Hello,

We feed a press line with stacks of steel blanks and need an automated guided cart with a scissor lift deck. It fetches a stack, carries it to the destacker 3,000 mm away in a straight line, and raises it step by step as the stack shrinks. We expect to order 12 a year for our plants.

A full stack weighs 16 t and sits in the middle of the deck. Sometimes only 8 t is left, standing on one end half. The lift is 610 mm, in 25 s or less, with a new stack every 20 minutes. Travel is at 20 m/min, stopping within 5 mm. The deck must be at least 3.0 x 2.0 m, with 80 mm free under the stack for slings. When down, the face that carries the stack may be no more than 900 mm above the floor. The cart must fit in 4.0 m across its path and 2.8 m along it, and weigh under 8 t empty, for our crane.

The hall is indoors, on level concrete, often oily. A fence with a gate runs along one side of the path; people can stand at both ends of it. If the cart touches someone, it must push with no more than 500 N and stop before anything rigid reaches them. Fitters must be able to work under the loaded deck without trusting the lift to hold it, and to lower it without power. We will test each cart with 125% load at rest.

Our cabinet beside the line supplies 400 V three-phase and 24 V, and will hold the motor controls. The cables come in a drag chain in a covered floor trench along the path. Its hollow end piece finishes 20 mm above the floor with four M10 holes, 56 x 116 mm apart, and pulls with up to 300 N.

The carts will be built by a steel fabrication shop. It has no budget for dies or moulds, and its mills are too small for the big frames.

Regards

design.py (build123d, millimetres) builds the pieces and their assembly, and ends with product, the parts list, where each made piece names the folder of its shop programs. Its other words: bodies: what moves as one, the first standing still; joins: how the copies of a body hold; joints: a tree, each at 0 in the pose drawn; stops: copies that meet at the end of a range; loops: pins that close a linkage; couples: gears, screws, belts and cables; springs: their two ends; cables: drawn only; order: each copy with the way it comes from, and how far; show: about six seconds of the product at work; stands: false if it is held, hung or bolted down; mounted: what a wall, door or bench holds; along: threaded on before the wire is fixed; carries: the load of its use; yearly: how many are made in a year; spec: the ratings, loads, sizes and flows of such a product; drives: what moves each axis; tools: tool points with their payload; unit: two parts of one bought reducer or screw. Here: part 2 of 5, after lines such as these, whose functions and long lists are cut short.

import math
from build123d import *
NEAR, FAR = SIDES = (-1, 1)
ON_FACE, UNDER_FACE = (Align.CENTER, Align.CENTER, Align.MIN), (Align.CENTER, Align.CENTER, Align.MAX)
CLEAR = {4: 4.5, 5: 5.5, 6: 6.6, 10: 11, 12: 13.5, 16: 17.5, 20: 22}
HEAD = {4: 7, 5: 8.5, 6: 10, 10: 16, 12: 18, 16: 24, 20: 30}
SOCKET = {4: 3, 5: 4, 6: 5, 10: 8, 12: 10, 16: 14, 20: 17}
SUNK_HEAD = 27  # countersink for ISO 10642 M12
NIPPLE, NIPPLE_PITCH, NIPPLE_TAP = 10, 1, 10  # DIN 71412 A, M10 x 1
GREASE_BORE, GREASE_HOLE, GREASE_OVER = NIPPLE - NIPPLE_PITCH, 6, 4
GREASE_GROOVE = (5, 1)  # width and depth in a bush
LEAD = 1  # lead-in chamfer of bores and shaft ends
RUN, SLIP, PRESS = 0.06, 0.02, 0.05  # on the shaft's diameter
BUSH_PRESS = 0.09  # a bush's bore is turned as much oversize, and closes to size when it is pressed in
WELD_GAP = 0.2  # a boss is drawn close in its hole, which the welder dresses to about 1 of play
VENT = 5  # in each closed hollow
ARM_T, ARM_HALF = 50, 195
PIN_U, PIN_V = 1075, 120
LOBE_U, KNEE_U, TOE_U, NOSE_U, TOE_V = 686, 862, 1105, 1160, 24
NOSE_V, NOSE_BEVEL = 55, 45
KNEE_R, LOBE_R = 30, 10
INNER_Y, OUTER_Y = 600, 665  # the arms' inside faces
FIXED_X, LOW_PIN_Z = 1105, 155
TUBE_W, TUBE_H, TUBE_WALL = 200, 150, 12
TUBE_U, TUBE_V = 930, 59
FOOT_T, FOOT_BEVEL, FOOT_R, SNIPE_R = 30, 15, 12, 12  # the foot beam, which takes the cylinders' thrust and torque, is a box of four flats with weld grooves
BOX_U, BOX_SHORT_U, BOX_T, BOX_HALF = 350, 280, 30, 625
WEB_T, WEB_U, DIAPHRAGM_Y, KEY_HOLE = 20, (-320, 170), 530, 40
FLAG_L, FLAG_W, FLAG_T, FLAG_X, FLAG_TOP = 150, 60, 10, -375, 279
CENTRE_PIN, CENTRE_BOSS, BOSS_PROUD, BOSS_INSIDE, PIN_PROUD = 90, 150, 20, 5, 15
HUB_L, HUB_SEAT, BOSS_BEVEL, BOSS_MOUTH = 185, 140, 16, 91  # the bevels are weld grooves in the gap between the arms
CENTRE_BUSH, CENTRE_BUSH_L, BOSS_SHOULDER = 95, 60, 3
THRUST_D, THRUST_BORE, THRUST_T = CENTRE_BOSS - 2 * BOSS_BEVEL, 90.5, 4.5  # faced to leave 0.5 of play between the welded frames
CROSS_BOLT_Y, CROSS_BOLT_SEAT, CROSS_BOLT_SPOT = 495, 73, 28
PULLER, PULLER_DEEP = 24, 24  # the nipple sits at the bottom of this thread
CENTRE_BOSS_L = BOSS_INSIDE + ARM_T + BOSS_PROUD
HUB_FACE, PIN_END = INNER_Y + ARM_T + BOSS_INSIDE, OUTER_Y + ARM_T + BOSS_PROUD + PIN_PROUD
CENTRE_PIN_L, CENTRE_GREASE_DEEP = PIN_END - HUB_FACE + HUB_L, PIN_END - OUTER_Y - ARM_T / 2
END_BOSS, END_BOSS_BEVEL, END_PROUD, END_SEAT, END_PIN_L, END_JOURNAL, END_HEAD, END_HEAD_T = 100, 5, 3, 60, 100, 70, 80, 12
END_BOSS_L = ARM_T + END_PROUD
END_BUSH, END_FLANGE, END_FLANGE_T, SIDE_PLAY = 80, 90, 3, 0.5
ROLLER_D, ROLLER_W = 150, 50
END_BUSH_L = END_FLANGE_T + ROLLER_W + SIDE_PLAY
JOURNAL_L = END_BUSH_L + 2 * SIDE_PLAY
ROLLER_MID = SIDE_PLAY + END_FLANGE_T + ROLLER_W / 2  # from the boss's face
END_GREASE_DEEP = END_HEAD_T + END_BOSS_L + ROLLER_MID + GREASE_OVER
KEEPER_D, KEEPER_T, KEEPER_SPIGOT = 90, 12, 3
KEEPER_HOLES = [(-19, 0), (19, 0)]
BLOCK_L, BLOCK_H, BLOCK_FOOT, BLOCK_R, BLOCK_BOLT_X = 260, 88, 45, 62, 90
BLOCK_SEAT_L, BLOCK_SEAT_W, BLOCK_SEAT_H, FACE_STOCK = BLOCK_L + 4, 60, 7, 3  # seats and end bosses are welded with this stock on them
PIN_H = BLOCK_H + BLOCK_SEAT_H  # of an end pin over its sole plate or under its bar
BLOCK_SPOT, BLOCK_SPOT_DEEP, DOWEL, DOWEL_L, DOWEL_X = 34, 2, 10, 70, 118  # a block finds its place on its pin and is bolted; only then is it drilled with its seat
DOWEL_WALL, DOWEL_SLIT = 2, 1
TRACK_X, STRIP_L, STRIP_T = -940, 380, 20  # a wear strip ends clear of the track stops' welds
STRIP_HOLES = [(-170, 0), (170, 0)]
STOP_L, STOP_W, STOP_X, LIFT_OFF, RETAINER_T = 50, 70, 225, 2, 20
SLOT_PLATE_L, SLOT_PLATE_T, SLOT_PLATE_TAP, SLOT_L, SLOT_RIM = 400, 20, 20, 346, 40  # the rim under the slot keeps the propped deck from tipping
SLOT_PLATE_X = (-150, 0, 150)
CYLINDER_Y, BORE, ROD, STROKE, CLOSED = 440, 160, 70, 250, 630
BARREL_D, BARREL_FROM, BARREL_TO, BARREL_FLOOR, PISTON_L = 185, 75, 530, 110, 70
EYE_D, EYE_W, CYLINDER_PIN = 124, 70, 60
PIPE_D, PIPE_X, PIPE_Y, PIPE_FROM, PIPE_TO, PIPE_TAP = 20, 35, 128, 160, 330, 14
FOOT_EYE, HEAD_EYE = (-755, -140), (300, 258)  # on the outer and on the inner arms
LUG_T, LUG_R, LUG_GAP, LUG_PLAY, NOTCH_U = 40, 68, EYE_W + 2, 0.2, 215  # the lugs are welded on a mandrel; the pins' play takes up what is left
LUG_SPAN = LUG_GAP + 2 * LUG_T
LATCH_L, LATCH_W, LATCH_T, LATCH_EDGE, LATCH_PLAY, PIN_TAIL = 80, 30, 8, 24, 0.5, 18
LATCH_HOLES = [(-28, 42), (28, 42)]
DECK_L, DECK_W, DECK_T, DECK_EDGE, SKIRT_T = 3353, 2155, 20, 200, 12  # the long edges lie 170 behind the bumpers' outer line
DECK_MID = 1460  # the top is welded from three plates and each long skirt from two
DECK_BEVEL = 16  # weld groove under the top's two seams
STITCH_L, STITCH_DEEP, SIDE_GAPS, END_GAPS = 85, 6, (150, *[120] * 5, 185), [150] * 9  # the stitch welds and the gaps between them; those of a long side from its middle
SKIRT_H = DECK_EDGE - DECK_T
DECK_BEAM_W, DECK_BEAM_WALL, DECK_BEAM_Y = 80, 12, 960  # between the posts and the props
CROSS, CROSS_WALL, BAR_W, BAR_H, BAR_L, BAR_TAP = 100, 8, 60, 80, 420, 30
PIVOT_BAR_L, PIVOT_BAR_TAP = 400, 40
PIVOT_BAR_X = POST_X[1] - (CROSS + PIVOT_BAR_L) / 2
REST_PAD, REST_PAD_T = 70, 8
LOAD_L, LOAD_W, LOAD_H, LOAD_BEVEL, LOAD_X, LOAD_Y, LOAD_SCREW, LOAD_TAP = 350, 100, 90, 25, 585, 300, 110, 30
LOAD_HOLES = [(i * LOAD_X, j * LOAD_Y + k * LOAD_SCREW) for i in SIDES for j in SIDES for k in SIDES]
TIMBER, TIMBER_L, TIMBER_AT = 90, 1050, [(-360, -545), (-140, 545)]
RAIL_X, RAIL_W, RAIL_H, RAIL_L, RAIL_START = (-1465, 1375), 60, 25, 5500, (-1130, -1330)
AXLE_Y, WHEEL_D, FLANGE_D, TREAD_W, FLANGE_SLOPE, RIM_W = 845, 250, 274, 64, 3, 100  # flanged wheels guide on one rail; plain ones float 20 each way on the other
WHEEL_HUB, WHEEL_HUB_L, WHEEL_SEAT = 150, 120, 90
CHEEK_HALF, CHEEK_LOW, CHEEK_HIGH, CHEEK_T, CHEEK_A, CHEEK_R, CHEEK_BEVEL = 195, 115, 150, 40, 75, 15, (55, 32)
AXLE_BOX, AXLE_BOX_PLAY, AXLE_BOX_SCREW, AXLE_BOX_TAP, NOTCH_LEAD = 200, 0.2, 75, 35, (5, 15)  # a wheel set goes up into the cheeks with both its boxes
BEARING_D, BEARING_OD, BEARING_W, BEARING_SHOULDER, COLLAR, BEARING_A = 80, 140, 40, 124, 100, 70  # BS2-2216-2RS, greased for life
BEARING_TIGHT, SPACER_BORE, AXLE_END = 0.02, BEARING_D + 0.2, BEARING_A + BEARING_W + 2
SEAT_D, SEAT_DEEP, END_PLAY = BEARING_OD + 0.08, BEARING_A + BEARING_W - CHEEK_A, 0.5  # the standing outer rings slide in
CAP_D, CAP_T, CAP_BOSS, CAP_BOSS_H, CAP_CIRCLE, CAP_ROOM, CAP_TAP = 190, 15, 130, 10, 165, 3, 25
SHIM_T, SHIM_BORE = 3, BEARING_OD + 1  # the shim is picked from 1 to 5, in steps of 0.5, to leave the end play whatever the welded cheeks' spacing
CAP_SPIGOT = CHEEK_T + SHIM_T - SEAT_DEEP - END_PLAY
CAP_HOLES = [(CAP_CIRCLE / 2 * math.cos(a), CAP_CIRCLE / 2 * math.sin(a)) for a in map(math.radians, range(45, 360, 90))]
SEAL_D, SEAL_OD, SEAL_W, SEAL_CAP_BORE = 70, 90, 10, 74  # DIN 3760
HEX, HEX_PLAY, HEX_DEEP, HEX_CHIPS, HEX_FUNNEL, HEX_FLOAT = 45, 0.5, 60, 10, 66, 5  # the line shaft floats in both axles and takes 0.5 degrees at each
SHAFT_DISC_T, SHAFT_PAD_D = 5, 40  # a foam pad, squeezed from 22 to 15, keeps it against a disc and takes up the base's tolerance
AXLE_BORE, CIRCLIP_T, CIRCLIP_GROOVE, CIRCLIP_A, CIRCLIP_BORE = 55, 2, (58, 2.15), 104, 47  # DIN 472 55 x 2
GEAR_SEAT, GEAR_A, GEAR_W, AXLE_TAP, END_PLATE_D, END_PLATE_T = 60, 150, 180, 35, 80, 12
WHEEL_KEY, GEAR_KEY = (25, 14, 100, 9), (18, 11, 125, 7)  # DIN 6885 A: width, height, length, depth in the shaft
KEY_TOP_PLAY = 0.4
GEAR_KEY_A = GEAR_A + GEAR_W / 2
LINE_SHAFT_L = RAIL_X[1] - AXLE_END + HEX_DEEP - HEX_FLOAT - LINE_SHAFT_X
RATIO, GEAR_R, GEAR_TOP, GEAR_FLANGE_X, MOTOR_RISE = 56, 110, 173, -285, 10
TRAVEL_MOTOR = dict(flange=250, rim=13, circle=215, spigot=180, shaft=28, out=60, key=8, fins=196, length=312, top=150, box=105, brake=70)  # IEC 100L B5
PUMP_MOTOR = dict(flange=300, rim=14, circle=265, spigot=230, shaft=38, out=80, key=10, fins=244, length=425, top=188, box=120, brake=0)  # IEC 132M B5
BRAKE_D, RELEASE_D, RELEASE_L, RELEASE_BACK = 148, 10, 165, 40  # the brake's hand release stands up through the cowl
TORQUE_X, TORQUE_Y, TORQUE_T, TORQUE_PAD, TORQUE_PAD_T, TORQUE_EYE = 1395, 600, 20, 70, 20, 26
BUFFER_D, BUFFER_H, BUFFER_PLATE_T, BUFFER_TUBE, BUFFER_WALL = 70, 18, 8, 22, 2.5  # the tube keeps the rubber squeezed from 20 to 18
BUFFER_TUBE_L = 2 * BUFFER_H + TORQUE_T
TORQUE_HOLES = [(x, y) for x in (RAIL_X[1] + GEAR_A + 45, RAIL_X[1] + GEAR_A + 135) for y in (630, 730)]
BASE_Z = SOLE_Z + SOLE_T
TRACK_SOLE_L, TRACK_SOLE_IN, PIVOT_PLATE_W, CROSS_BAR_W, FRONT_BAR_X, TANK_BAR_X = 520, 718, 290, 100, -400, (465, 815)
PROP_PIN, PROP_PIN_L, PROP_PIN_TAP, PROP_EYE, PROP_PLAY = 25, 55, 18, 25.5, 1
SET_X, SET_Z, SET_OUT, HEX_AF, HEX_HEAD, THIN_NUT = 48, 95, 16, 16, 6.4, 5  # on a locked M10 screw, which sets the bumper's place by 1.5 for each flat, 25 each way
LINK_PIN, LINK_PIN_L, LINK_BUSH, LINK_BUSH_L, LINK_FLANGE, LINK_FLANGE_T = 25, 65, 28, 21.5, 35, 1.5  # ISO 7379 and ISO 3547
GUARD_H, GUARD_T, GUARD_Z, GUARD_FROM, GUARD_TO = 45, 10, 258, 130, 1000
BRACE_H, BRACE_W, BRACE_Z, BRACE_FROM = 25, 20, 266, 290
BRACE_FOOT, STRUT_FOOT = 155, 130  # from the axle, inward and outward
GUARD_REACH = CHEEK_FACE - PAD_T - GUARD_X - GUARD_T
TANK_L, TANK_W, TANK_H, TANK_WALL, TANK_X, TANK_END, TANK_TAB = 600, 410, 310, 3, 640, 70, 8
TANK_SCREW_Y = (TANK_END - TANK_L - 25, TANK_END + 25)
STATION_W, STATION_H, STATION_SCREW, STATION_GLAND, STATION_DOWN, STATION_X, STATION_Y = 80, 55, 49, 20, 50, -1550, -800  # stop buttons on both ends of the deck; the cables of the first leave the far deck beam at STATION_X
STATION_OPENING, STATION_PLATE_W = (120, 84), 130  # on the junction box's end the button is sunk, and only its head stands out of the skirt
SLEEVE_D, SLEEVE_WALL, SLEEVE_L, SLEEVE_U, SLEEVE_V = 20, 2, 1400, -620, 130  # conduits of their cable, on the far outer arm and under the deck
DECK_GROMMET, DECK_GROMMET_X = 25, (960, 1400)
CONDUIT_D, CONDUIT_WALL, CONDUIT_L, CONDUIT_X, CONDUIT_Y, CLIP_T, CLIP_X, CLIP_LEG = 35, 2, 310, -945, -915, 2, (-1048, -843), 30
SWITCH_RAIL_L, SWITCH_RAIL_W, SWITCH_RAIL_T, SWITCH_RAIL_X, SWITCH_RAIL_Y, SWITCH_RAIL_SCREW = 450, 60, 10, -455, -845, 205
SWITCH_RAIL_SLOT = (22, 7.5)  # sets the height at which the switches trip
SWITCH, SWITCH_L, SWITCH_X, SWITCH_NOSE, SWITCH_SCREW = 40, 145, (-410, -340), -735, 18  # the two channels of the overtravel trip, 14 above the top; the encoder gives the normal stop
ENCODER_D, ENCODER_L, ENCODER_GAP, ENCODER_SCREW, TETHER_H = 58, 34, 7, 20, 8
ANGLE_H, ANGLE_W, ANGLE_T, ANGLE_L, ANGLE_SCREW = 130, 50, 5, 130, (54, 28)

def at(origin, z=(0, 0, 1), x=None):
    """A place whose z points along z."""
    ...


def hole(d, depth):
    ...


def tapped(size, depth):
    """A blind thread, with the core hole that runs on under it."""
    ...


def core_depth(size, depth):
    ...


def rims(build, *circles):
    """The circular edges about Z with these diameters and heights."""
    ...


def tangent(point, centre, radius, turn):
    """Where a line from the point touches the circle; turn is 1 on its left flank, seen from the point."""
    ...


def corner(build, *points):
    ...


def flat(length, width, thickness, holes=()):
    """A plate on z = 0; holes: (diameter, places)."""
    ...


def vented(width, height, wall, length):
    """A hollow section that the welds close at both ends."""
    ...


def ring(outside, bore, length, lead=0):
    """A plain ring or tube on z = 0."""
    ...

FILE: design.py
def make_guard_rail():
    return flat(GUARD_TO - GUARD_FROM, GUARD_H, GUARD_T)


def make_guard_brace():
    """From the rail, along y = 0, to the wheel housing; both ends are cut to lie flat."""
    run, land, nib = AXLE_Y - BRACE_FOOT - BRACE_FROM, 2 * BRACE_W, 5
    with BuildPart() as brace:
        with BuildSketch():
            half = [(-land / 2, nib), (-land / 2, 0), (land / 2, 0)]
            Polygon(*half, *[(run - x, GUARD_REACH - y) for x, y in half], align=None)
        extrude(amount=BRACE_H)
    return brace.part


def make_guard_strut():
    return flat(GUARD_REACH, BRACE_W, BRACE_H)


# ---------------------------------------------------------------- running gear


def keyway_top(d, key):
    """From the axis to the floor of a hub's keyway."""
    return d / 2 - key[3] + key[1] + KEY_TOP_PLAY


def hub_keyway(d, key, length):
    Box(key[0], keyway_top(d, key), 2 * length, align=(Align.CENTER, Align.MIN, Align.CENTER), mode=Mode.SUBTRACT)


def key_seat(d, key, a):
    """The floor of a shaft's keyway, which opens toward +y."""
    return Plane((0, d / 2 - key[3], a), x_dir=(0, 0, 1), z_dir=(0, 1, 0))


def wheel(rim):
    """rim gives radius and height of the corners on one side of the tread."""
    with BuildPart() as disc:
        with BuildSketch(Plane.XZ):
            half = [*rim, (WHEEL_HUB / 2, RIM_W / 2), (WHEEL_HUB / 2, WHEEL_HUB_L / 2), (WHEEL_SEAT / 2, WHEEL_HUB_L / 2)]
            Polygon(*half, *[(r, -z) for r, z in reversed(half)], align=None)
        revolve(axis=Axis.Z)
        chamfer(rims(disc, *[(d, i * z / 2) for d, z in ((WHEEL_SEAT, WHEEL_HUB_L), (WHEEL_HUB, WHEEL_HUB_L), (2 * rim[-1][0], RIM_W)) for i in SIDES]), LEAD)
        hub_keyway(WHEEL_SEAT, WHEEL_KEY, WHEEL_HUB_L)
    return disc.part


def make_wheel():
    return wheel([(WHEEL_D / 2, TREAD_W / 2), (FLANGE_D / 2, TREAD_W / 2 + FLANGE_SLOPE), (FLANGE_D / 2, RIM_W / 2)])


def make_plain_wheel():
    return wheel([(WHEEL_D / 2, RIM_W / 2)])


JOURNAL = BEARING_D + BEARING_TIGHT
WHEEL_STEPS = [(JOURNAL, -AXLE_END, 1 - WHEEL_HUB_L / 2), (WHEEL_SEAT + PRESS, 1 - WHEEL_HUB_L / 2, WHEEL_HUB_L / 2), (COLLAR, WHEEL_HUB_L / 2, BEARING_A), (JOURNAL, BEARING_A, AXLE_END)]
GEAR_STEPS = [*WHEEL_STEPS, (SEAL_D, AXLE_END, GEAR_A), (GEAR_SEAT - SLIP, GEAR_A, GEAR_A + GEAR_W - 2)]
WHEEL_KEYWAYS = [(WHEEL_SEAT, WHEEL_KEY, 0)]
GEAR_KEYWAYS = [*WHEEL_KEYWAYS, (GEAR_SEAT, GEAR_KEY, GEAR_KEY_A)]


def axle(steps, keyways):
    """A stepped shaft; each step (diameter, from, to) has a lead-in at the end that faces away from the collar."""
    with BuildPart() as shaft:
        for d, start, end in steps:
            with Locations((0, 0, start)):
                Cylinder(d / 2, end - start, align=ON_FACE)
        chamfer(rims(shaft, *[(d, start if start < 0 else end) for d, start, end in steps if d != COLLAR]), LEAD)
        for d, key, a in keyways:
            with BuildSketch(key_seat(d, key, a)):
                SlotOverall(key[2], key[0])
            extrude(amount=key[1], mode=Mode.SUBTRACT)
    return shaft.part


def hex_socket():
    """The line shaft's socket in an axle's inner end: a funnel, the hexagon, and room for the broach's chips."""
    with BuildPart() as socket:
        with BuildSketch(Plane.XY.offset(-AXLE_END)):
            RegularPolygon((HEX + HEX_PLAY) / 2, 6, major_radius=False)
        extrude(amount=HEX_DEEP)
        with Locations((0, 0, -AXLE_END)):
            Cylinder(HEX / 2, HEX_DEEP + HEX_CHIPS, align=ON_FACE)
            Cone(HEX_FUNNEL / 2, HEX / 2, (HEX_FUNNEL - HEX) / 2, align=ON_FACE)
    return socket.part


def make_idler_axle():
    with BuildPart() as shaft:
        add(axle(WHEEL_STEPS, WHEEL_KEYWAYS))
        with Locations((0, 0, AXLE_END)):
            tapped(20, AXLE_TAP)  # for a puller
    return shaft.part


def make_drive_axle():
    """Hollow, so that the line shaft goes in through it."""
    with BuildPart() as shaft:
        add(axle(WHEEL_STEPS, WHEEL_KEYWAYS))
        add(hex_socket(), mode=Mode.SUBTRACT)
        with Locations((0, 0, AXLE_END)):
            hole(AXLE_BORE, 2 * AXLE_END - HEX_DEEP)
        chamfer(rims(shaft, (AXLE_BORE, AXLE_END)), LEAD)
        with Locations((0, 0, CIRCLIP_A)):
            Cylinder(CIRCLIP_GROOVE[0] / 2, CIRCLIP_GROOVE[1], align=ON_FACE, mode=Mode.SUBTRACT)
    return shaft.part


def make_gear_axle():
    with BuildPart() as shaft:
        add(axle(GEAR_STEPS, GEAR_KEYWAYS))
        add(hex_socket(), mode=Mode.SUBTRACT)
        with Locations((0, 0, GEAR_STEPS[-1][2])):
            tapped(20, AXLE_TAP)  # for the gearbox's end plate
    return shaft.part


AXLE_BOX_HOLES = [(i * AXLE_BOX_SCREW, 0) for i in SIDES]  # on its top face


def axle_box():
    with BuildPart() as block:
        Box(AXLE_BOX, AXLE_BOX, CHEEK_T, align=ON_FACE)
        with Locations([at((x, AXLE_BOX / 2, CHEEK_T / 2), (0, 1, 0)) for x, _ in AXLE_BOX_HOLES]):
            tapped(12, AXLE_BOX_TAP)
    return block.part


def make_inner_axle_box():
    with BuildPart() as block:
        add(axle_box())
        with Locations((0, 0, CHEEK_T)):
            hole(BEARING_SHOULDER, CHEEK_T)
            hole(SEAT_D, SEAT_DEEP)  # seat for bearing BS2-2216
        chamfer(rims(block, (SEAT_D, CHEEK_T)), LEAD)
    return block.part


def make_outer_axle_box():
    with BuildPart() as block:
        add(axle_box())
        with Locations((0, 0, CHEEK_T)):
            hole(SEAT_D, CHEEK_T)  # seat for bearing BS2-2216
        chamfer(rims(block, (SEAT_D, 0), (SEAT_D, CHEEK_T)), LEAD)
        with Locations([(x, y, CHEEK_T) for x, y in CAP_HOLES]):
            tapped(12, CAP_TAP)
    return block.part


def make_wheel_spacer():
    return ring(COLLAR, SPACER_BORE, BEARING_A - WHEEL_HUB_L / 2, LEAD / 2)


def make_bearing_cap():
    """The flange lies on z = 0; the spigot below it stops the bearing's outer ring."""
    with BuildPart() as cap:
        Cylinder(CAP_D / 2, CAP_T, align=ON_FACE)
        Cylinder(CAP_BOSS / 2, CAP_T + CAP_BOSS_H, align=ON_FACE)
        Cylinder((BEARING_OD - RUN) / 2, CAP_SPIGOT, align=UNDER_FACE)
        with Locations((0, 0, CAP_ROOM)):
            hole(BEARING_SHOULDER, CAP_ROOM + CAP_SPIGOT)
        chamfer(rims(cap, (CAP_D, CAP_T), (CAP_BOSS, CAP_T + CAP_BOSS_H), (BEARING_OD - RUN, -CAP_SPIGOT)), LEAD)
        with Locations([(x, y, CAP_T) for x, y in CAP_HOLES]):
            hole(CLEAR[12], CAP_T)
    return cap.part


def make_cap_shim():
    with BuildPart() as shim:
        add(ring(CAP_D, SHIM_BORE, SHIM_T))
        with Locations(CAP_HOLES):
            Hole(CLEAR[12] / 2)
    return shim.part


def make_seal_cap():
    with BuildPart() as cap:
        add(make_bearing_cap())
        with Locations((0, 0, CAP_T + CAP_BOSS_H)):
            hole(SEAL_CAP_BORE, CAP_T + CAP_BOSS_H)
            hole(SEAL_OD, SEAL_W)
        chamfer(rims(cap, (SEAL_OD, CAP_T + CAP_BOSS_H)), LEAD)
    return cap.part


def make_line_shaft():
    with BuildPart() as shaft:
        with BuildSketch():
            RegularPolygon(HEX / 2, 6, major_radius=False)
        extrude(amount=-LINE_SHAFT_L)
        tapped(12, CAP_TAP)  # for a handle
    return shaft.part


def make_shaft_disc():
    return ring(AXLE_BORE - 1, CLEAR[12], SHAFT_DISC_T)


def make_axle_end_plate():
    with BuildPart() as plate:
        Cylinder(END_PLATE_D / 2, END_PLATE_T, align=ON_FACE)
        Hole(CLEAR[20] / 2)
    return plate.part


TORQUE_ARM_HOLES = [(x - TORQUE_X, y - TORQUE_Y) for x, y in TORQUE_HOLES]


def make_torque_arm():
    (x0, y0), (x1, y1), edge = min(TORQUE_ARM_HOLES), max(TORQUE_ARM_HOLES), 22
    with BuildPart() as arm:
        with BuildSketch() as outline:
            Polygon((-35, -35), (x0 - edge, -35), (x1 + edge, y0 - edge), (x1 + edge, y1 + edge), (x0 - edge, y1 + edge), (-35, 35), align=None)
            fillet(outline.vertices(), 15)
        extrude(amount=TORQUE_T)
        Hole(TORQUE_EYE / 2)
        with Locations(TORQUE_ARM_HOLES):
            Hole(CLEAR[12] / 2)
    return arm.part


def make_buffer_tube():
    return ring(BUFFER_TUBE, BUFFER_TUBE - 2 * BUFFER_WALL, BUFFER_TUBE_L)


def make_buffer_plate():
    return ring(BUFFER_D, CLEAR[16], BUFFER_PLATE_T)


# ---------------------------------------------------------------- scissor


def make_arm():
    """All four arms are alike. Each end is cut back to half the width, where the other pair's tube passes."""
    end = [(LOBE_U, -ARM_HALF), (KNEE_U, -TOE_V), (TOE_U, -TOE_V), (NOSE_U, NOSE_V), (NOSE_U, ARM_HALF - NOSE_BEVEL), (NOSE_U - NOSE_BEVEL, ARM_HALF)]
    points = end + [(-u, -v) for u, v in end]
    with BuildPart() as arm:
        with BuildSketch() as outline:
            Polygon(*points, align=None)
            fillet(corner(outline, points[1], points[7]), KNEE_R)
            fillet(corner(outline, *points[:1], *points[2:7], *points[8:]), LOBE_R)
            Circle((CENTRE_BOSS + WELD_GAP) / 2, mode=Mode.SUBTRACT)
            with Locations((PIN_U, PIN_V), (-PIN_U, -PIN_V)):
                Circle((END_BOSS + WELD_GAP) / 2, mode=Mode.SUBTRACT)
        extrude(amount=ARM_T)
    return arm.part


def make_end_boss(stock=0):
    """The pin's head lies on z = 0; the other end stands proud of the arm, and is faced after welding."""
    length = END_BOSS_L + stock
    with BuildPart() as boss:
        add(ring(END_BOSS, END_SEAT, length))
        chamfer(rims(boss, (END_BOSS, 0)), END_BOSS_BEVEL)  # weld grooves
        chamfer(rims(boss, (END_BOSS, length)), END_BOSS_BEVEL + length - ARM_T)
        chamfer(rims(boss, (END_SEAT, 0), (END_SEAT, length)), LEAD)
    return boss.part


def make_centre_boss():
    """z = 0 is the thrust face. The bush's seat opens outward, where borer and press reach it."""
    with BuildPart() as boss:
        add(ring(CENTRE_BOSS, BOSS_MOUTH, CENTRE_BOSS_L))
        with Locations((0, 0, CENTRE_BOSS_L)):
            hole(CENTRE_BUSH, CENTRE_BOSS_L - BOSS_SHOULDER)
        chamfer(rims(boss, (CENTRE_BOSS, 0)), BOSS_BEVEL)
        chamfer(rims(boss, (BOSS_MOUTH, 0), (CENTRE_BOSS, CENTRE_BOSS_L), (CENTRE_BUSH, CENTRE_BOSS_L)), LEAD)
    return boss.part


CROSS_BOLT_Z = HUB_FACE - CROSS_BOLT_Y


def make_centre_hub():
    """z = 0 is the thrust face; the cross bolt comes from +x."""
    with BuildPart() as hub:
        add(ring(CENTRE_BOSS, CENTRE_PIN, HUB_L))
        with Locations((0, 0, HUB_L)):
            hole(BOSS_MOUTH, HUB_L - HUB_SEAT)  # relieved behind the diaphragm
        chamfer(rims(hub, (CENTRE_BOSS, 0)), BOSS_BEVEL)
        chamfer(rims(hub, (CENTRE_PIN, 0), (CENTRE_BOSS, HUB_L), (BOSS_MOUTH, HUB_L)), LEAD)
        with Locations(at((CENTRE_BOSS / 2, 0, CROSS_BOLT_Z), (1, 0, 0))):
            hole(CROSS_BOLT_SPOT, CENTRE_BOSS / 2 - CROSS_BOLT_SEAT)
            hole(CLEAR[16], CENTRE_BOSS / 2)
            hole(16, CENTRE_BOSS)
    return hub.part


def make_thrust_washer():
    return ring(THRUST_D, THRUST_BORE, THRUST_T, LEAD / 2)


END_GROOVE_Z = ROLLER_MID - SIDE_PLAY


def make_end_bush():
    """Its thrust face lies on z = 0; the sleeve's grease hole feeds its groove."""
    bore, seat = END_JOURNAL + BUSH_PRESS, END_BUSH + BUSH_PRESS
    with BuildPart() as bronze:
        Cylinder(END_FLANGE / 2, END_FLANGE_T, align=ON_FACE)
        Cylinder(seat / 2, END_BUSH_L, align=ON_FACE)
        Cylinder(bore / 2, END_BUSH_L, align=ON_FACE, mode=Mode.SUBTRACT)
        chamfer(rims(bronze, (bore, 0), (bore, END_BUSH_L), (seat, END_BUSH_L)), LEAD)
        with Locations((0, 0, END_GROOVE_Z)):
            Cylinder(bore / 2 + GREASE_GROOVE[1], GREASE_GROOVE[0], mode=Mode.SUBTRACT)
    return bronze.part


NIPPLE_SEAT = core_depth(PULLER, PULLER_DEEP)


def make_centre_pin():
    """The outer end lies on z = 0. The grease comes out across the load."""
    d = CENTRE_PIN - RUN
    with BuildPart() as pin:
        Cylinder(d / 2, CENTRE_PIN_L, align=UNDER_FACE)
        chamfer(pin.edges().filter_by(GeomType.CIRCLE), 2 * LEAD)
        tapped(PULLER, PULLER_DEEP)
        hole(NIPPLE, NIPPLE_SEAT + NIPPLE_TAP)
        hole(GREASE_BORE, CENTRE_GREASE_DEEP + GREASE_OVER)
        with Locations(at((0, d / 2, -CENTRE_GREASE_DEEP), (0, 1, 0))):
            hole(GREASE_HOLE, d / 2)
        with Locations(at((d / 2, 0, CROSS_BOLT_Y - PIN_END), (1, 0, 0))):
            hole(CLEAR[16], d)
    return pin.part


def make_end_pin():
    """The head bears on z = 0, the shank stands above it. The nipple's thread also takes a puller."""
    d = END_SEAT - SLIP
    with BuildPart() as pin:
        Cylinder(d / 2, END_PIN_L, align=ON_FACE)
        Cylinder(END_HEAD / 2, END_HEAD_T, align=UNDER_FACE)
        chamfer(rims(pin, (d, END_PIN_L), (END_HEAD, -END_HEAD_T)), LEAD)
        with Locations(at((0, 0, -END_HEAD_T), (0, 0, -1))):
            hole(NIPPLE, NIPPLE_TAP)
            hole(GREASE_BORE, END_GREASE_DEEP)
        with Locations(KEEPER_HOLES):
            Hole(CLEAR[10] / 2)
        with Locations(at((0, d / 2, END_BOSS_L + ROLLER_MID), (0, 1, 0))):
            hole(GREASE_HOLE, d / 2)
    return pin.part


def make_pin_sleeve():
    """The hardened journal. The boss's face lies on z = 0; a groove inside leads the grease from the pin's hole to its own."""
    d = END_JOURNAL - RUN
    with BuildPart() as sleeve:
        add(ring(d, END_SEAT, JOURNAL_L, LEAD / 2))
        with Locations((0, 0, ROLLER_MID)):
            Cylinder(END_SEAT / 2 + GREASE_GROOVE[1], GREASE_GROOVE[0], mode=Mode.SUBTRACT)
        with Locations(at((0, d / 2, ROLLER_MID), (0, 1, 0))):
            hole(GREASE_HOLE, d / 2)
    return sleeve.part


KEEPER_TAPS = [*KEEPER_HOLES, (0, 0)]  # the middle one is for the encoder's shaft

def make_pin_keeper():
    """It lies on the sleeve's end, z = 0, with its spigot in the bore."""
    with BuildPart() as keeper:
        Cylinder(KEEPER_D / 2, KEEPER_T, align=ON_FACE)
        Cylinder((END_SEAT - RUN) / 2, KEEPER_SPIGOT, align=UNDER_FACE)
        chamfer(rims(keeper, (KEEPER_D, KEEPER_T), (END_SEAT - RUN, -KEEPER_SPIGOT)), LEAD)
        with Locations(KEEPER_TAPS):
            Hole(10 / 2)
    return keeper.part


def make_roller():
    return ring(ROLLER_D, END_BUSH, ROLLER_W, LEAD)


def block_outline(stock=0):
    """stock is left under the foot."""
    shoulder = BLOCK_FOOT + BLOCK_SPOT_DEEP - BLOCK_H
    with BuildSketch() as outline:
        with Locations((0, shoulder)):
            Rectangle(BLOCK_L, shoulder + BLOCK_H + stock, align=(Align.CENTER, Align.MAX))
        Rectangle(2 * BLOCK_R, BLOCK_H, align=(Align.CENTER, Align.MAX))
        Circle(BLOCK_R)
        fillet(corner(outline, *[(i * BLOCK_R, shoulder) for i in SIDES]), 8)
        Circle(END_BUSH / 2, mode=Mode.SUBTRACT)
    return outline.sketch


def make_pivot_block():
    with BuildPart() as block:
        extrude(block_outline(), amount=ROLLER_W)
        chamfer(rims(block, (END_BUSH, 0)), LEAD)
        with Locations([at((i * BLOCK_BOLT_X, BLOCK_FOOT + BLOCK_SPOT_DEEP - BLOCK_H, ROLLER_W / 2), (0, 1, 0)) for i in SIDES]):
            hole(BLOCK_SPOT, BLOCK_SPOT_DEEP)
            hole(CLEAR[20], BLOCK_H)
        with Locations([at((i * DOWEL_X, -BLOCK_H, ROLLER_W / 2), (0, -1, 0)) for i in SIDES]):
            hole(DOWEL, BLOCK_FOOT + BLOCK_SPOT_DEEP)
    return block.part


def make_foot_flange():
    with BuildPart() as flange:
        add(flat(2 * OUTER_Y, TUBE_W, FOOT_T))
        fillet(flange.edges().filter_by(Axis.X).group_by(Axis.Z)[-1], FOOT_R)
    return flange.part


def make_foot_web():
    with BuildPart() as web:
        add(flat(2 * OUTER_Y, TUBE_H - 2 * FOOT_T, FOOT_T, [(VENT, [(0, 0)])]))
        chamfer(web.edges().filter_by(Axis.X).group_by(Axis.Z)[-1], FOOT_BEVEL)
    return web.part


def make_outer_tube():
    return vented(TUBE_W, TUBE_H, TUBE_WALL, 2 * OUTER_Y)


def make_inner_tube():
    return vented(TUBE_W, TUBE_H, TUBE_WALL, 2 * INNER_Y)


def make_box_top():
    with BuildPart() as plate:
        with BuildSketch():
            Rectangle(2 * BOX_U, 2 * BOX_HALF)
            with Locations([(NOTCH_U, s * CYLINDER_Y) for s in SIDES]):
                Rectangle(BOX_U, LUG_SPAN + WELD_GAP, align=(Align.MIN, Align.CENTER), mode=Mode.SUBTRACT)  # the head lugs stand through
            with Locations([(0, s * CROSS_BOLT_Y) for s in SIDES]):
                Circle(KEY_HOLE / 2, mode=Mode.SUBTRACT)  # the cross bolts go in here
        extrude(amount=BOX_T)
    return plate.part


def make_box_bottom():
    return flat(BOX_U + BOX_SHORT_U, 2 * BOX_HALF, BOX_T)


def make_box_web():
    return flat(2 * ARM_HALF, 2 * INNER_Y, WEB_T)


def make_box_diaphragm():
    """Carries the inner end of a centre hub."""
    with BuildPart() as plate:
        with BuildSketch():
            with Locations((sum(WEB_U) / 2, 0)):
                Rectangle(WEB_U[1] - WEB_U[0] - WEB_T, 2 * ARM_HALF)
            Circle((CENTRE_BOSS + WELD_GAP) / 2, mode=Mode.SUBTRACT)
        extrude(amount=WEB_T)
    return plate.part


FOOT_LATCH_HOLES = [(FOOT_EYE[0] - x, FOOT_EYE[1] - y) for x, y in LATCH_HOLES]
HEAD_LATCH_HOLES = [(HEAD_EYE[0] + x, HEAD_EYE[1] + y) for x, y in LATCH_HOLES]


def make_foot_lug():
    """Wraps the front and the underside of the outer arms' foot beam."""
    front, under = TUBE_W / 2 - TUBE_U, -TUBE_V - TUBE_H / 2
    top, heel = (front + 20, under + TUBE_H - FOOT_T), (front - 160, under - 30)
    with BuildPart() as lug:
        with BuildSketch():
            Polygon((heel[0], top[1]), heel, tangent(heel, FOOT_EYE, LUG_R, -1), tangent(top, FOOT_EYE, LUG_R, 1), top, align=None)
            with Locations(FOOT_EYE):
                Circle(LUG_R)
                Circle(CYLINDER_PIN / 2, mode=Mode.SUBTRACT)
            with Locations((-TUBE_U, -TUBE_V)):
                Rectangle(TUBE_W, TUBE_H, mode=Mode.SUBTRACT)
            with Locations((front, under)):
                Circle(SNIPE_R, mode=Mode.SUBTRACT)  # clears the beam's corner
        extrude(amount=LUG_T)
        with Locations(FOOT_LATCH_HOLES):
            Hole(10 / 2)
    return lug.part


def make_head_lug():
    """Stands on the box's floor against its web, and rises through the top plate."""
    web = WEB_U[1] + WEB_T / 2
    throat, shoulder = (web + 82, 100), (NOTCH_U, ARM_HALF + BOX_T)
    with BuildPart() as lug:
        with BuildSketch():
            Polygon((web, -ARM_HALF), (web + 55, -ARM_HALF), throat, tangent(throat, HEAD_EYE, LUG_R, -1), tangent(shoulder, HEAD_EYE, LUG_R, 1), shoulder, (NOTCH_U, ARM_HALF), (web, ARM_HALF), align=None)
            with Locations(HEAD_EYE):
                Circle(LUG_R)
                Circle(CYLINDER_PIN / 2, mode=Mode.SUBTRACT)
        extrude(amount=LUG_T)
        with Locations(HEAD_LATCH_HOLES):
            Hole(10 / 2)
    return lug.part


def make_cylinder_pin():
    """z = 0 is the lug's face, on which the latch plate lies."""
    with BuildPart() as pin:
        with Locations((0, 0, PIN_TAIL)):
            Cylinder((CYLINDER_PIN - LUG_PLAY) / 2, PIN_TAIL + LUG_SPAN, align=UNDER_FACE)
        chamfer(pin.edges().filter_by(GeomType.CIRCLE), 2 * LEAD)
        with Locations((0, LATCH_EDGE - LATCH_PLAY / 2, LATCH_T / 2)):
            Box(CYLINDER_PIN, CYLINDER_PIN, LATCH_T + LATCH_PLAY, align=(Align.CENTER, Align.MIN, Align.CENTER), mode=Mode.SUBTRACT)
    return pin.part


LATCH_MID = LATCH_EDGE + LATCH_W / 2
LATCH_CLEAR_HOLES = [(x, y - LATCH_MID) for x, y in LATCH_HOLES]


def make_latch_plate():
    return flat(LATCH_L, LATCH_W, LATCH_T, [(CLEAR[10], LATCH_CLEAR_HOLES)])


def make_switch_flag():
    return flat(FLAG_L, FLAG_W, FLAG_T)


def make_wear_strip():
    with BuildPart() as strip:
        Box(STRIP_L, ROLLER_W, STRIP_T, align=ON_FACE)
        with Locations([(x, y, STRIP_T) for x, y in STRIP_HOLES]):
            CounterSinkHole(CLEAR[12] / 2, SUNK_HEAD / 2, counter_sink_angle=90)
    return strip.part


RETAINER_HOLES = [(i * STOP_X, 0) for i in SIDES]


def make_retaining_bar():
    return flat(2 * STOP_X + STOP_L, STOP_W - 10, RETAINER_T, [(CLEAR[16], RETAINER_HOLES)])


SLOT_PLATE_HOLES = [(x, PIN_H + BAR_H / 2) for x in SLOT_PLATE_X]


def make_retaining_plate():
    """Hangs beside a deck track; the roller pin's keeper runs in its slot."""
    slot = KEEPER_D + 2 * LIFT_OFF
    with BuildPart() as plate:
        with BuildSketch() as outline:
            with Locations((0, -slot / 2 - SLOT_RIM)):
                Rectangle(SLOT_PLATE_L, slot / 2 + SLOT_RIM + PIN_H + BAR_H - 15, align=(Align.CENTER, Align.MIN))
            fillet(outline.vertices().group_by(Axis.Y)[0], slot / 2)
            SlotOverall(SLOT_L, slot, mode=Mode.SUBTRACT)
            with Locations(SLOT_PLATE_HOLES):
                Circle(CLEAR[12] / 2, mode=Mode.SUBTRACT)
        extrude(amount=SLOT_PLATE_T)
    return plate.part


ANGLE_BACK_HOLES = [(i * ENCODER_SCREW, LOW_PIN_Z - BASE_Z) for i in SIDES]


def make_encoder_bracket():
    with BuildPart() as angle:
        with BuildSketch(Plane.YZ):
            Rectangle(ANGLE_W, ANGLE_T, align=Align.MIN)
            Rectangle(ANGLE_T, ANGLE_H, align=Align.MIN)
        extrude(amount=ANGLE_L / 2, both=True)
        with Locations([(i * ANGLE_SCREW[0], ANGLE_SCREW[1], ANGLE_T) for i in SIDES]):
            hole(CLEAR[6], ANGLE_T)
        with Locations([at((x, 0, z), (0, -1, 0)) for x, z in ANGLE_BACK_HOLES]):
            hole(CLEAR[4], ANGLE_T)
    return angle.part


# ---------------------------------------------------------------- deck


def make_deck_middle():
    return flat(DECK_MID, DECK_W, DECK_T, [(CLEAR[16], LOAD_HOLES)])


DECK_END = (DECK_L - DECK_MID) / 2


def make_deck_end():
    """The seam is at -x."""
    with BuildPart() as plate:
        add(flat(DECK_END, DECK_W, DECK_T))
        chamfer(plate.edges().filter_by(Axis.Y).group_by(Axis.Z)[0].sort_by(Axis.X)[0], DECK_BEVEL)
    return plate.part


def skirt(length, first, gaps):
    """Its top edge is relieved between the stitch welds, from x = first on."""
    with BuildPart() as plate:
        with BuildSketch():
            Rectangle(length, SKIRT_H, align=(Align.CENTER, Align.MAX))
            for k, gap in enumerate(gaps):
                with Locations((first + sum(gaps[:k]) + k * STITCH_L, 0)):
                    Rectangle(gap, STITCH_DEEP, align=(Align.MIN, Align.MAX), mode=Mode.SUBTRACT)
        extrude(amount=SKIRT_T)
    return plate.part


def make_side_skirt():
    """The deck's corner is at +x."""
    return skirt(DECK_L / 2, STITCH_L / 2 - DECK_L / 4, SIDE_GAPS)


def end_skirt():
    return skirt(DECK_W - 2 * SKIRT_T, -(sum(END_GAPS) + (len(END_GAPS) - 1) * STITCH_L) / 2, END_GAPS)


def make_end_skirt():
    """The sunk stop button goes in through its opening, with lugs and screws."""
    with BuildPart() as plate:
        add(end_skirt())
        with Locations((STATION_Y, -SKIRT_H / 2, 0)):
            Box(*STATION_OPENING, SKIRT_T, align=ON_FACE, mode=Mode.SUBTRACT)
    return plate.part


def station_holes(x):
    return [(x + i * STATION_SCREW, -STATION_DOWN) for i in SIDES]


def with_station(blank, x):
    """A skirt with the holes of a stop button's box."""
    with BuildPart() as plate:
        add(blank)
        with Locations((x, -STATION_DOWN)):
            Hole(STATION_GLAND / 2 + 1)
        with Locations(station_holes(x)):
            Hole(6 / 2)
    return plate.part


def make_button_end_skirt():
    return with_station(end_skirt(), STATION_Y)


def make_button_plate():
    """Hangs from the deck behind the end skirt's opening, and carries the sunk stop button."""
    return flat(STATION_PLATE_W, SKIRT_H, SKIRT_T, [(STATION_GLAND + 2, [(0, 0)]), (6, [(i * STATION_SCREW, 0) for i in SIDES])])


DECK_BEAM_HOLES = [((x, s * DECK_BEAM_W / 2, SKIRT_H / 2 - STATION_DOWN), s) for x, s in ((DECK_GROMMET_X[0], -1), (STATION_X, -1), (DECK_GROMMET_X[1], -1))]


def make_deck_beam():
    """The far one carries the stop buttons' cables."""
    with BuildPart() as beam:
        add(vented(DECK_BEAM_W, SKIRT_H, DECK_BEAM_WALL, DECK_L - 2 * SKIRT_T))
        with Locations([at(p, (0, s, 0)) for p, s in DECK_BEAM_HOLES]):
            hole(DECK_GROMMET, DECK_BEAM_WALL)
    return beam.part


def make_cross_beam():
    return vented(CROSS, CROSS, CROSS_WALL, 2 * DECK_BEAM_Y - DECK_BEAM_W)


def make_track_bar():
    with BuildPart() as bar:
        Box(BAR_L, BAR_W, BAR_H, align=ON_FACE)
        with Locations([(x, y, BAR_H) for x, y in STRIP_HOLES]):
            tapped(12, CAP_TAP)  # wear strip
        with Locations([at((x, BAR_W / 2, BAR_H / 2), (0, 1, 0)) for x in SLOT_PLATE_X]):
            tapped(12, SLOT_PLATE_TAP)  # retaining plate
    return bar.part


PIVOT_BAR_HOLES, PIVOT_BAR_DOWELS = ([(FIXED_X - PIVOT_BAR_X + i * x, 0) for i in SIDES] for x in (BLOCK_BOLT_X, DOWEL_X))


def make_pivot_bar():
    seat = BAR_H + BLOCK_SEAT_H
    with BuildPart() as bar:
        Box(PIVOT_BAR_L, BAR_W, seat + FACE_STOCK, align=ON_FACE)
        with Locations((FIXED_X - PIVOT_BAR_X, 0, seat)):
            Box(BLOCK_SEAT_L, BAR_W, FACE_STOCK, align=ON_FACE, mode=Mode.SUBTRACT)  # the pivot block's seat
        with Locations([(x, y, seat) for x, y in PIVOT_BAR_HOLES]):
            tapped(20, PIVOT_BAR_TAP)
        with Locations([(x, y, seat) for x, y in PIVOT_BAR_DOWELS]):
            hole(DOWEL, BAR_TAP)
    return bar.part


def make_rest_pad():
    return flat(REST_PAD, REST_PAD, REST_PAD_T)


def make_load_block():
    with BuildPart() as block:
        with BuildSketch() as outline:
            Rectangle(LOAD_L, LOAD_H, align=(Align.CENTER, Align.MIN))
            chamfer(outline.vertices().group_by(Axis.Y)[-1], LOAD_BEVEL)
        extrude(amount=LOAD_W)
        with Locations([at((i * LOAD_SCREW, 0, LOAD_W / 2), (0, -1, 0)) for i in SIDES]):
            tapped(16, LOAD_TAP)
    return block.part


def make_dunnage():
    return flat(TIMBER_L, TIMBER, TIMBER)


# ---------------------------------------------------------------- small made fittings


def make_conduit():
    return ring(CONDUIT_D, CONDUIT_D - 2 * CONDUIT_WALL, CONDUIT_L)


def make_stop_conduit():
    return ring(SLEEVE_D, SLEEVE_D - 2 * SLEEVE_WALL, SLEEVE_L)


SWITCH_RAIL_HOLES = [(i * SWITCH_RAIL_SCREW, 0) for i in SIDES]
SWITCH_HOLES = [(x - SWITCH_RAIL_X, k * SWITCH_SCREW) for x in SWITCH_X for k in SIDES]


def make_switch_rail():
    with BuildPart() as rail:
        with BuildSketch():
            Rectangle(SWITCH_RAIL_L, SWITCH_RAIL_W)
            with Locations(SWITCH_RAIL_HOLES):
                SlotOverall(*SWITCH_RAIL_SLOT, mode=Mode.SUBTRACT)
        extrude(amount=SWITCH_RAIL_T)
        with Locations(SWITCH_HOLES):
            Hole(5 / 2)
    return rail.part


# ---------------------------------------------------------------- standard parts


def make_screw(size, length):
    """ISO 4762."""
    with BuildPart() as screw:
        Cylinder(HEAD[size] / 2, size, align=ON_FACE)
        Cylinder(size / 2, length, align=UNDER_FACE)
        with BuildSketch(Plane.XY.offset(size)):
            RegularPolygon(SOCKET[size] / 2, 6, major_radius=False)
        extrude(amount=-0.55 * size, mode=Mode.SUBTRACT)
    return screw.part


def make_sunk_screw(length):
    """ISO 10642 M12."""
    with BuildPart() as screw:
        Cone(6, 13.4, 7.4, align=UNDER_FACE)
        Cylinder(6, length, align=UNDER_FACE)
        with BuildSketch():
            RegularPolygon(4, 6, major_radius=False)
        extrude(amount=-5, mode=Mode.SUBTRACT)
    return screw.part


def hexagon(height):
    with BuildPart() as blank:
        with BuildSketch():
            RegularPolygon(HEX_AF / 2, 6, major_radius=False)
        extrude(amount=height)
    return blank.part


def make_rest_screw(length):
    """ISO 4017 M10."""
    with BuildPart() as screw:
        add(hexagon(HEX_HEAD))
        Cylinder(10 / 2, length, align=UNDER_FACE)
    return screw.part


def make_rest_nut():
    """ISO 4035 M10."""
    with BuildPart() as nut:
        add(hexagon(THIN_NUT))
        Hole(10 / 2)
    return nut.part


SHOULDER_THREAD = 27


def make_shoulder_screw(d, length):
    """ISO 7379 with an M20 thread; the shoulder's end lies on z = 0."""
    with BuildPart() as screw:
        Cylinder(20 / 2, SHOULDER_THREAD, align=UNDER_FACE)
        Cylinder((d - RUN) / 2, length, align=ON_FACE)
        with Locations((0, 0, length)):
            Cylinder(18, 16, align=ON_FACE)
        with BuildSketch(Plane.XY.offset(length + 16)):
            RegularPolygon(6, 6, major_radius=False)
        extrude(amount=-10, mode=Mode.SUBTRACT)
    return screw.part


def make_link_bush():
    """The flange stands on z = 0."""
    with BuildPart() as bush:
        Cylinder(LINK_FLANGE / 2, LINK_FLANGE_T, align=ON_FACE)
        Cylinder(LINK_BUSH / 2, LINK_BUSH_L - LINK_FLANGE_T, align=UNDER_FACE)
        Hole(LINK_PIN / 2)
    return bush.part


def make_centre_bush():
    return ring(CENTRE_BUSH, CENTRE_PIN, CENTRE_BUSH_L, LEAD / 2)


def make_circlip():
    """DIN 472, as it lies in its groove."""
    with BuildPart() as clip:
        with BuildSketch():
            Circle(CIRCLIP_GROOVE[0] / 2)
            Circle(CIRCLIP_BORE / 2, mode=Mode.SUBTRACT)
            Rectangle(AXLE_BORE, 12, align=(Align.MIN, Align.CENTER), mode=Mode.SUBTRACT)
            with PolarLocations(CIRCLIP_BORE / 2 + 2, 2, -22, 44, endpoint=True):
                Circle(1.25, mode=Mode.SUBTRACT)
        extrude(amount=CIRCLIP_T)
    return clip.part


def make_shaft_pad():
    with BuildPart() as pad:
        Cylinder(SHAFT_PAD_D / 2, HEX_FLOAT + HEX_CHIPS, align=UNDER_FACE)
    return pad.part


def make_block_dowel():
    """A slotted spring dowel, ISO 8752, as it sits."""
    with BuildPart() as dowel:
        add(ring(DOWEL + PRESS, DOWEL - 2 * DOWEL_WALL, DOWEL_L))
        chamfer(rims(dowel, (DOWEL + PRESS, 0), (DOWEL + PRESS, DOWEL_L)), LEAD)
        Box(DOWEL_SLIT, DOWEL, DOWEL_L, align=(Align.CENTER, Align.MIN, Align.MIN), mode=Mode.SUBTRACT)
    return dowel.part


def make_prop_pin():
    """Pressed into both cheeks of the clevis, with a puller's thread in its outer end."""
    with BuildPart() as pin:
        Cylinder((PROP_PIN + PRESS) / 2, PROP_PIN_L, align=ON_FACE)
        chamfer(pin.edges().filter_by(GeomType.CIRCLE), LEAD)
        with Locations((0, 0, PROP_PIN_L)):
            tapped(12, PROP_PIN_TAP)
    return pin.part


def make_grease_nipple():
    with BuildPart() as nipple:
        Cylinder(NIPPLE / 2, 5.5, align=UNDER_FACE)
        with BuildSketch():
            RegularPolygon(5.5, 6, major_radius=False)
        extrude(amount=3)
        Cylinder(2.4, 8, align=ON_FACE)
        with Locations((0, 0, 7)):
            Cone(3.25, 2.2, 3.5, align=ON_FACE)
    return nipple.part


def make_key(key):
    with BuildPart() as bar:
        with BuildSketch():
            SlotOverall(key[2], key[0])
        extrude(amount=key[1])
    return bar.part


def make_bearing_inner():
    with BuildPart() as inner:
        add(ring(COLLAR + 2, BEARING_D, BEARING_W, LEAD / 2))
        with Locations((0, 0, 3), (0, 0, BEARING_W - 15)):
            add(ring(BEARING_SHOULDER - 2.1, COLLAR, 12))
    return inner.part


def make_bearing_outer():
    """Outer ring with its two seals."""
    with BuildPart() as outer:
        add(ring(BEARING_OD, BEARING_SHOULDER - 2, BEARING_W))
        chamfer(rims(outer, (BEARING_OD, 0), (BEARING_OD, BEARING_W)), LEAD)
        with Locations((0, 0, 1), (0, 0, BEARING_W - 2.9)):
            add(ring(BEARING_SHOULDER, COLLAR + 2.2, 1.9))
    return outer.part


def make_shaft_seal():
    with BuildPart() as seal:
        add(ring(SEAL_OD, SEAL_D, SEAL_W))
        add(ring(SEAL_OD - 5, SEAL_D + 5, SEAL_W - 2), mode=Mode.SUBTRACT)
    return seal.part


def make_rubber_buffer():
    return ring(BUFFER_D, BUFFER_TUBE + 0.5, BUFFER_H, 2)


# ---------------------------------------------------------------- hydraulics


PIPE_PORTS = [Pos(i * PIPE_X, PIPE_Y, PIPE_FROM) for i in SIDES]


def make_cylinder_barrel():
    """The foot pin lies along Y at the origin, the rod points along Z."""
    with BuildPart() as barrel:
        Cylinder(EYE_D / 2, EYE_W, rotation=(90, 0, 0))
        Box(EYE_D - 20, EYE_W, BARREL_FROM, align=ON_FACE)
        with Locations((0, 0, BARREL_FROM)):
            Cylinder(BARREL_D / 2, BARREL_TO - BARREL_FROM, align=ON_FACE)
        chamfer(rims(barrel, (BARREL_D, BARREL_FROM), (BARREL_D, BARREL_TO)), 8)
        with Locations((0, 0, BARREL_TO - 75)):
            add(ring(BARREL_D + 1, BARREL_D - 4, 3), mode=Mode.SUBTRACT)  # the gland's joint
        with Locations((0, 0, PIPE_FROM)):
            Box(2 * PIPE_X + 34, PIPE_Y + 18, 50, align=(Align.CENTER, Align.MIN, Align.MAX))  # port block, with the hose-burst valve
        with Locations(PIPE_PORTS):
            hole(PIPE_D, PIPE_TAP + 2)
        with Locations((0, 0, BARREL_FLOOR)):
            Cylinder(BORE / 2, STROKE + PISTON_L, align=ON_FACE, mode=Mode.SUBTRACT)
            Cylinder(ROD / 2 + 0.05, BARREL_TO, align=ON_FACE, mode=Mode.SUBTRACT)
        Cylinder(CYLINDER_PIN / 2, EYE_W, rotation=(90, 0, 0), mode=Mode.SUBTRACT)
    return barrel.part


def make_cylinder_rod():
    """The head pin lies along Y at the origin."""
    with BuildPart() as rod:
        with Locations((0, 0, BARREL_FLOOR - CLOSED)):
            Cylinder(BORE / 2 - 0.05, PISTON_L, align=ON_FACE)
            Cylinder(ROD / 2, CLOSED - BARREL_FLOOR - EYE_D / 2 - 10, align=ON_FACE)
        Box(ROD + 6, EYE_W, EYE_D / 2 + 10, align=UNDER_FACE)
        Cylinder(EYE_D / 2, EYE_W, rotation=(90, 0, 0))
        Cylinder(CYLINDER_PIN / 2, EYE_W, rotation=(90, 0, 0), mode=Mode.SUBTRACT)
    return rod.part


def make_cylinder_pipe():
    """Steel pipe with the hose's G1/2 swivel nut."""
    length = PIPE_TO - PIPE_FROM
    with BuildPart() as pipe:
        Cylinder(PIPE_D / 2, length, align=ON_FACE)
        Cylinder(PIPE_D / 2, PIPE_TAP, align=UNDER_FACE)
        with BuildSketch(Plane.XY, Plane.XY.offset(length - 20)):
            RegularPolygon(13.5, 6, major_radius=False)
        extrude(amount=20)
        Hole(6)
    return pipe.part


def motor_span(m):
    """Where the finned part begins and ends."""
    return -0.19 * m["fins"] - m["rim"], 0.4 * m["fins"] - m["length"]


def motor_holes(m):
    return [(i * m["circle"] / 8 ** 0.5, k * m["circle"] / 8 ** 0.5) for i in SIDES for k in SIDES]


def terminal_z(m):
    return motor_span(m)[0] - 0.62 * m["box"]


def make_motor_stator(m):
    """IEC flange motor: the flange's face on z = 0, the shaft toward +z, the terminal box toward +y."""
    front, back = motor_span(m)
    with BuildPart() as housing:
        with BuildSketch(Plane.XY.offset(front)):
            Circle(0.44 * m["fins"])
            with PolarLocations(0.45 * m["fins"], 24):
                Rectangle(0.1 * m["fins"], 4)
        extrude(amount=back - front)
        Cylinder(m["spigot"] / 2 - 5, -front, align=UNDER_FACE)
        Cylinder(m["flange"] / 2, m["rim"], align=UNDER_FACE)
        Cylinder(m["spigot"] / 2, 4, align=ON_FACE)
        with Locations(motor_holes(m)):
            hole(15, m["rim"])
        with Locations((0, m["top"], terminal_z(m))):
            Box(m["box"], m["top"] - 0.4 * m["fins"], m["box"], align=(Align.CENTER, Align.MAX, Align.CENTER))
            Box(m["box"] + 4, 8, m["box"] + 4, align=(Align.CENTER, Align.MAX, Align.CENTER))
        with Locations((0, m["top"] - 26, terminal_z(m))):
            Cylinder(14, m["box"] + 40, rotation=(0, 90, 0))  # cable glands
        with Locations((0, 0, front - 10)):
            hole(0.55 * m["fins"] + 1, front - back - 25)  # stator bore
        Hole(m["shaft"] / 2 + 0.05)
    return housing.part


def make_motor_rotor(m):
    front, back = motor_span(m)
    fan = 0.2 * m["fins"] - m["length"] - m["brake"]
    with BuildPart() as rotor:
        with Locations((0, 0, m["out"])):
            Cylinder(m["shaft"] / 2, m["out"] - fan, align=UNDER_FACE)
        chamfer(rotor.edges().sort_by(Axis.Z)[-1], LEAD)
        with Locations((0, m["shaft"] / 2 + 3, m["out"] / 2 + 2)):
            Box(m["key"], 7, m["out"] - 14, align=(Align.CENTER, Align.MAX, Align.CENTER))
        with Locations((0, 0, front - 10.5)):
            Cylinder(0.55 * m["fins"] / 2, front - back - 26, align=UNDER_FACE)  # squirrel cage
        with Locations((0, 0, fan)):
            Cylinder(0.1 * m["fins"], 0.16 * m["fins"])
            with PolarLocations(0.22 * m["fins"], 7):
                Box(0.28 * m["fins"], 3, 0.16 * m["fins"])
    return rotor.part


def make_motor_cowl(m):
    tail = -m["length"] - m["brake"]
    with BuildPart() as cowl:
        with Locations((0, 0, tail)):
            Cylinder(m["fins"] / 2, motor_span(m)[1] - tail, align=ON_FACE)
        fillet(cowl.edges().sort_by(Axis.Z)[0], 10)
        with Locations((0, 0, tail + 3)):
            Cylinder(0.47 * m["fins"], m["fins"], align=ON_FACE, mode=Mode.SUBTRACT)
        with BuildSketch(Plane.XY.offset(tail)):
            with PolarLocations(0.3 * m["fins"], 18):
                SlotOverall(0.22 * m["fins"], 7)
        extrude(amount=3, mode=Mode.SUBTRACT)  # air grille
        if m["brake"]:
            with BuildSketch(Plane.XZ):
                with Locations((0, motor_span(m)[1])):
                    SlotOverall(3 * RELEASE_BACK, RELEASE_D + 2, rotation=90)
            extrude(amount=-m["fins"], mode=Mode.SUBTRACT)  # for the hand release
    return cowl.part


def make_brake_coil():
    """Flange, armature and coil of the spring-applied brake; the motor's end shield lies on z = 0."""
    with BuildPart() as brake:
        Cylinder(BRAKE_D / 2, 64, align=UNDER_FACE)
        with Locations((0, 0, -9)):
            hole(118, 10.3)
        Hole(22)
    return brake.part


def make_brake_release():
    """Yoke and lever; pulled toward the fan, it lifts the armature, and springs back. It is drawn at rest."""
    with BuildPart() as lever:
        with Locations((0, 0, -7)):
            add(ring(BRAKE_D + 12, BRAKE_D, 14))
        split(bisect_by=Plane.XZ, keep=Keep.BOTTOM)
        with Locations(at((0, RELEASE_L, 0), (0, 1, 0))):
            Cylinder(RELEASE_D / 2, RELEASE_L - BRAKE_D / 2 - 2, align=UNDER_FACE)
            Cylinder(RELEASE_D, 35, align=UNDER_FACE)
        fillet(lever.edges().sort_by(Axis.Y)[-1], 4)
    return lever.part


def make_brake_disc():
    with BuildPart() as disc:
        with Locations((0, 0, -9.15)):
            Cylinder(57, 10, align=UNDER_FACE)
            Cylinder(21, 25, align=UNDER_FACE)
        Hole(TRAVEL_MOTOR["shaft"] / 2)
    return disc.part


def make_motor_encoder():
    with BuildPart() as encoder:
        Cylinder(ENCODER_D / 2, ENCODER_L, align=UNDER_FACE)
        with Locations((0, 0, -ENCODER_L / 2)):
            Cylinder(7, ENCODER_D / 2 + 14, rotation=(-90, 0, 0), align=ON_FACE)  # M12 plug
    return encoder.part


GEAR_INPUT = at((GEAR_FLANGE_X, MOTOR_RISE, GEAR_W / 2), (1, 0, 0), (0, 0, -1))  # the motor's place on the gearbox
GEAR_WHEEL_D, GEAR_WHEEL_T, PINION_R = 190, 35, 22


def make_gearbox_case():
    """The output's axis is Z, the motor stands toward -x."""
    with BuildPart() as case:
        with BuildSketch(Plane.XY.offset(12)) as outline:
            Polygon((GEAR_R, -GEAR_R), (GEAR_R, 70), (0, GEAR_TOP), (GEAR_FLANGE_X + 45, GEAR_TOP), (GEAR_FLANGE_X + 45, -GEAR_R), align=None)
            fillet(corner(outline, (GEAR_R, -GEAR_R), (GEAR_R, 70)), 80)
        extrude(amount=GEAR_W - 24)
        with Locations((0, 0, 6)):
            Cylinder(46, GEAR_W - 12, align=ON_FACE)
        with Locations(GEAR_INPUT):
            Cylinder(TRAVEL_MOTOR["flange"] / 2, 28, align=ON_FACE)
            Cylinder(75, 50, align=ON_FACE)
            Cylinder(TRAVEL_MOTOR["spigot"] / 2, 5, align=ON_FACE, mode=Mode.SUBTRACT)
            Cylinder(25.05, -GEAR_FLANGE_X, align=ON_FACE, mode=Mode.SUBTRACT)
        with Locations(GEAR_INPUT * Pos(0, 0, 30)):
            Cylinder(40.05, 16.1, mode=Mode.SUBTRACT)  # input bearing
        with Locations(GEAR_INPUT):
            with Locations(motor_holes(TRAVEL_MOTOR)):
                Cylinder(6, 28, align=ON_FACE, mode=Mode.SUBTRACT)
        with Locations((0, 0, GEAR_W / 2)):
            Cylinder(GEAR_WHEEL_D / 2 + 4, 2 * (PINION_R + GEAR_WHEEL_T) + 1, mode=Mode.SUBTRACT)
            Cylinder(42.55, GEAR_W, mode=Mode.SUBTRACT)
        with Locations((-140, 20, GEAR_W / 2)):
            Box(130, 230, GEAR_W - 50, mode=Mode.SUBTRACT)  # room of the helical stages
        with Locations([at(p, (0, 1, 0)) for p in GEAR_TOP_HOLES]):
            hole(12, CAP_TAP)
    return case.part


GEAR_TOP_HOLES = [(y - AXLE_Y, GEAR_TOP, x - RAIL_X[1] - GEAR_A) for x, y in TORQUE_HOLES]


def make_gearbox_output():
    with BuildPart() as shaft:
        Cylinder(42.5, GEAR_W, align=ON_FACE)
        with Locations((0, 0, GEAR_W / 2 + PINION_R + 0.3)):
            Cylinder(GEAR_WHEEL_D / 2, GEAR_WHEEL_T, align=ON_FACE)  # bevel wheel
        with Locations((0, 0, GEAR_W / 2 - PINION_R - GEAR_WHEEL_T - 0.3)):
            Cylinder(50, 10, align=ON_FACE)
        Hole(GEAR_SEAT / 2)
        hub_keyway(GEAR_SEAT, GEAR_KEY, GEAR_W)
    return shaft.part


def make_gearbox_input():
    m = TRAVEL_MOTOR
    with BuildPart() as shaft:
        with Locations((0, 0, 6)):
            Cylinder(25, 80, align=ON_FACE)
            Cylinder(16, -GEAR_FLANGE_X - GEAR_WHEEL_D / 2, align=ON_FACE)
        with Locations((0, 0, 30)):
            Cylinder(40, 16)  # bearing
        with Locations((0, 0, -GEAR_FLANGE_X - GEAR_WHEEL_D / 2)):
            Cylinder(PINION_R, 40, align=ON_FACE)  # bevel pinion
        with Locations((0, 0, 80.5)):
            Cylinder(32, 25, align=ON_FACE)  # first pinion
        Cylinder(m["shaft"] / 2, m["out"] + 2, align=ON_FACE, mode=Mode.SUBTRACT)
        Box(m["key"], m["shaft"] / 2 + 3.3, m["out"], align=(Align.CENTER, Align.MIN, Align.MIN), mode=Mode.SUBTRACT)
    return shaft.part


TANK_FEET = [(x - TANK_X, y - TANK_END) for x in TANK_BAR_X for y in TANK_SCREW_Y]

def make_oil_tank():
    """The origin is the middle of the lower edge at the motor's end."""
    with BuildPart() as tank:
        Box(TANK_W, TANK_L, TANK_H, align=(Align.CENTER, Align.MAX, Align.MIN))
        offset(amount=-TANK_WALL, openings=tank.faces().sort_by(Axis.Z)[-1], kind=Kind.INTERSECTION)
        with Locations(TANK_FEET):
            Box(50, 50, TANK_TAB, align=ON_FACE)
            Cylinder(CLEAR[12] / 2, TANK_TAB, align=ON_FACE, mode=Mode.SUBTRACT)
        with Locations(at((0, 0, TANK_H / 2), (0, 1, 0))):
            hole(PUMP_MOTOR["spigot"] + 10, TANK_WALL)
    return tank.part
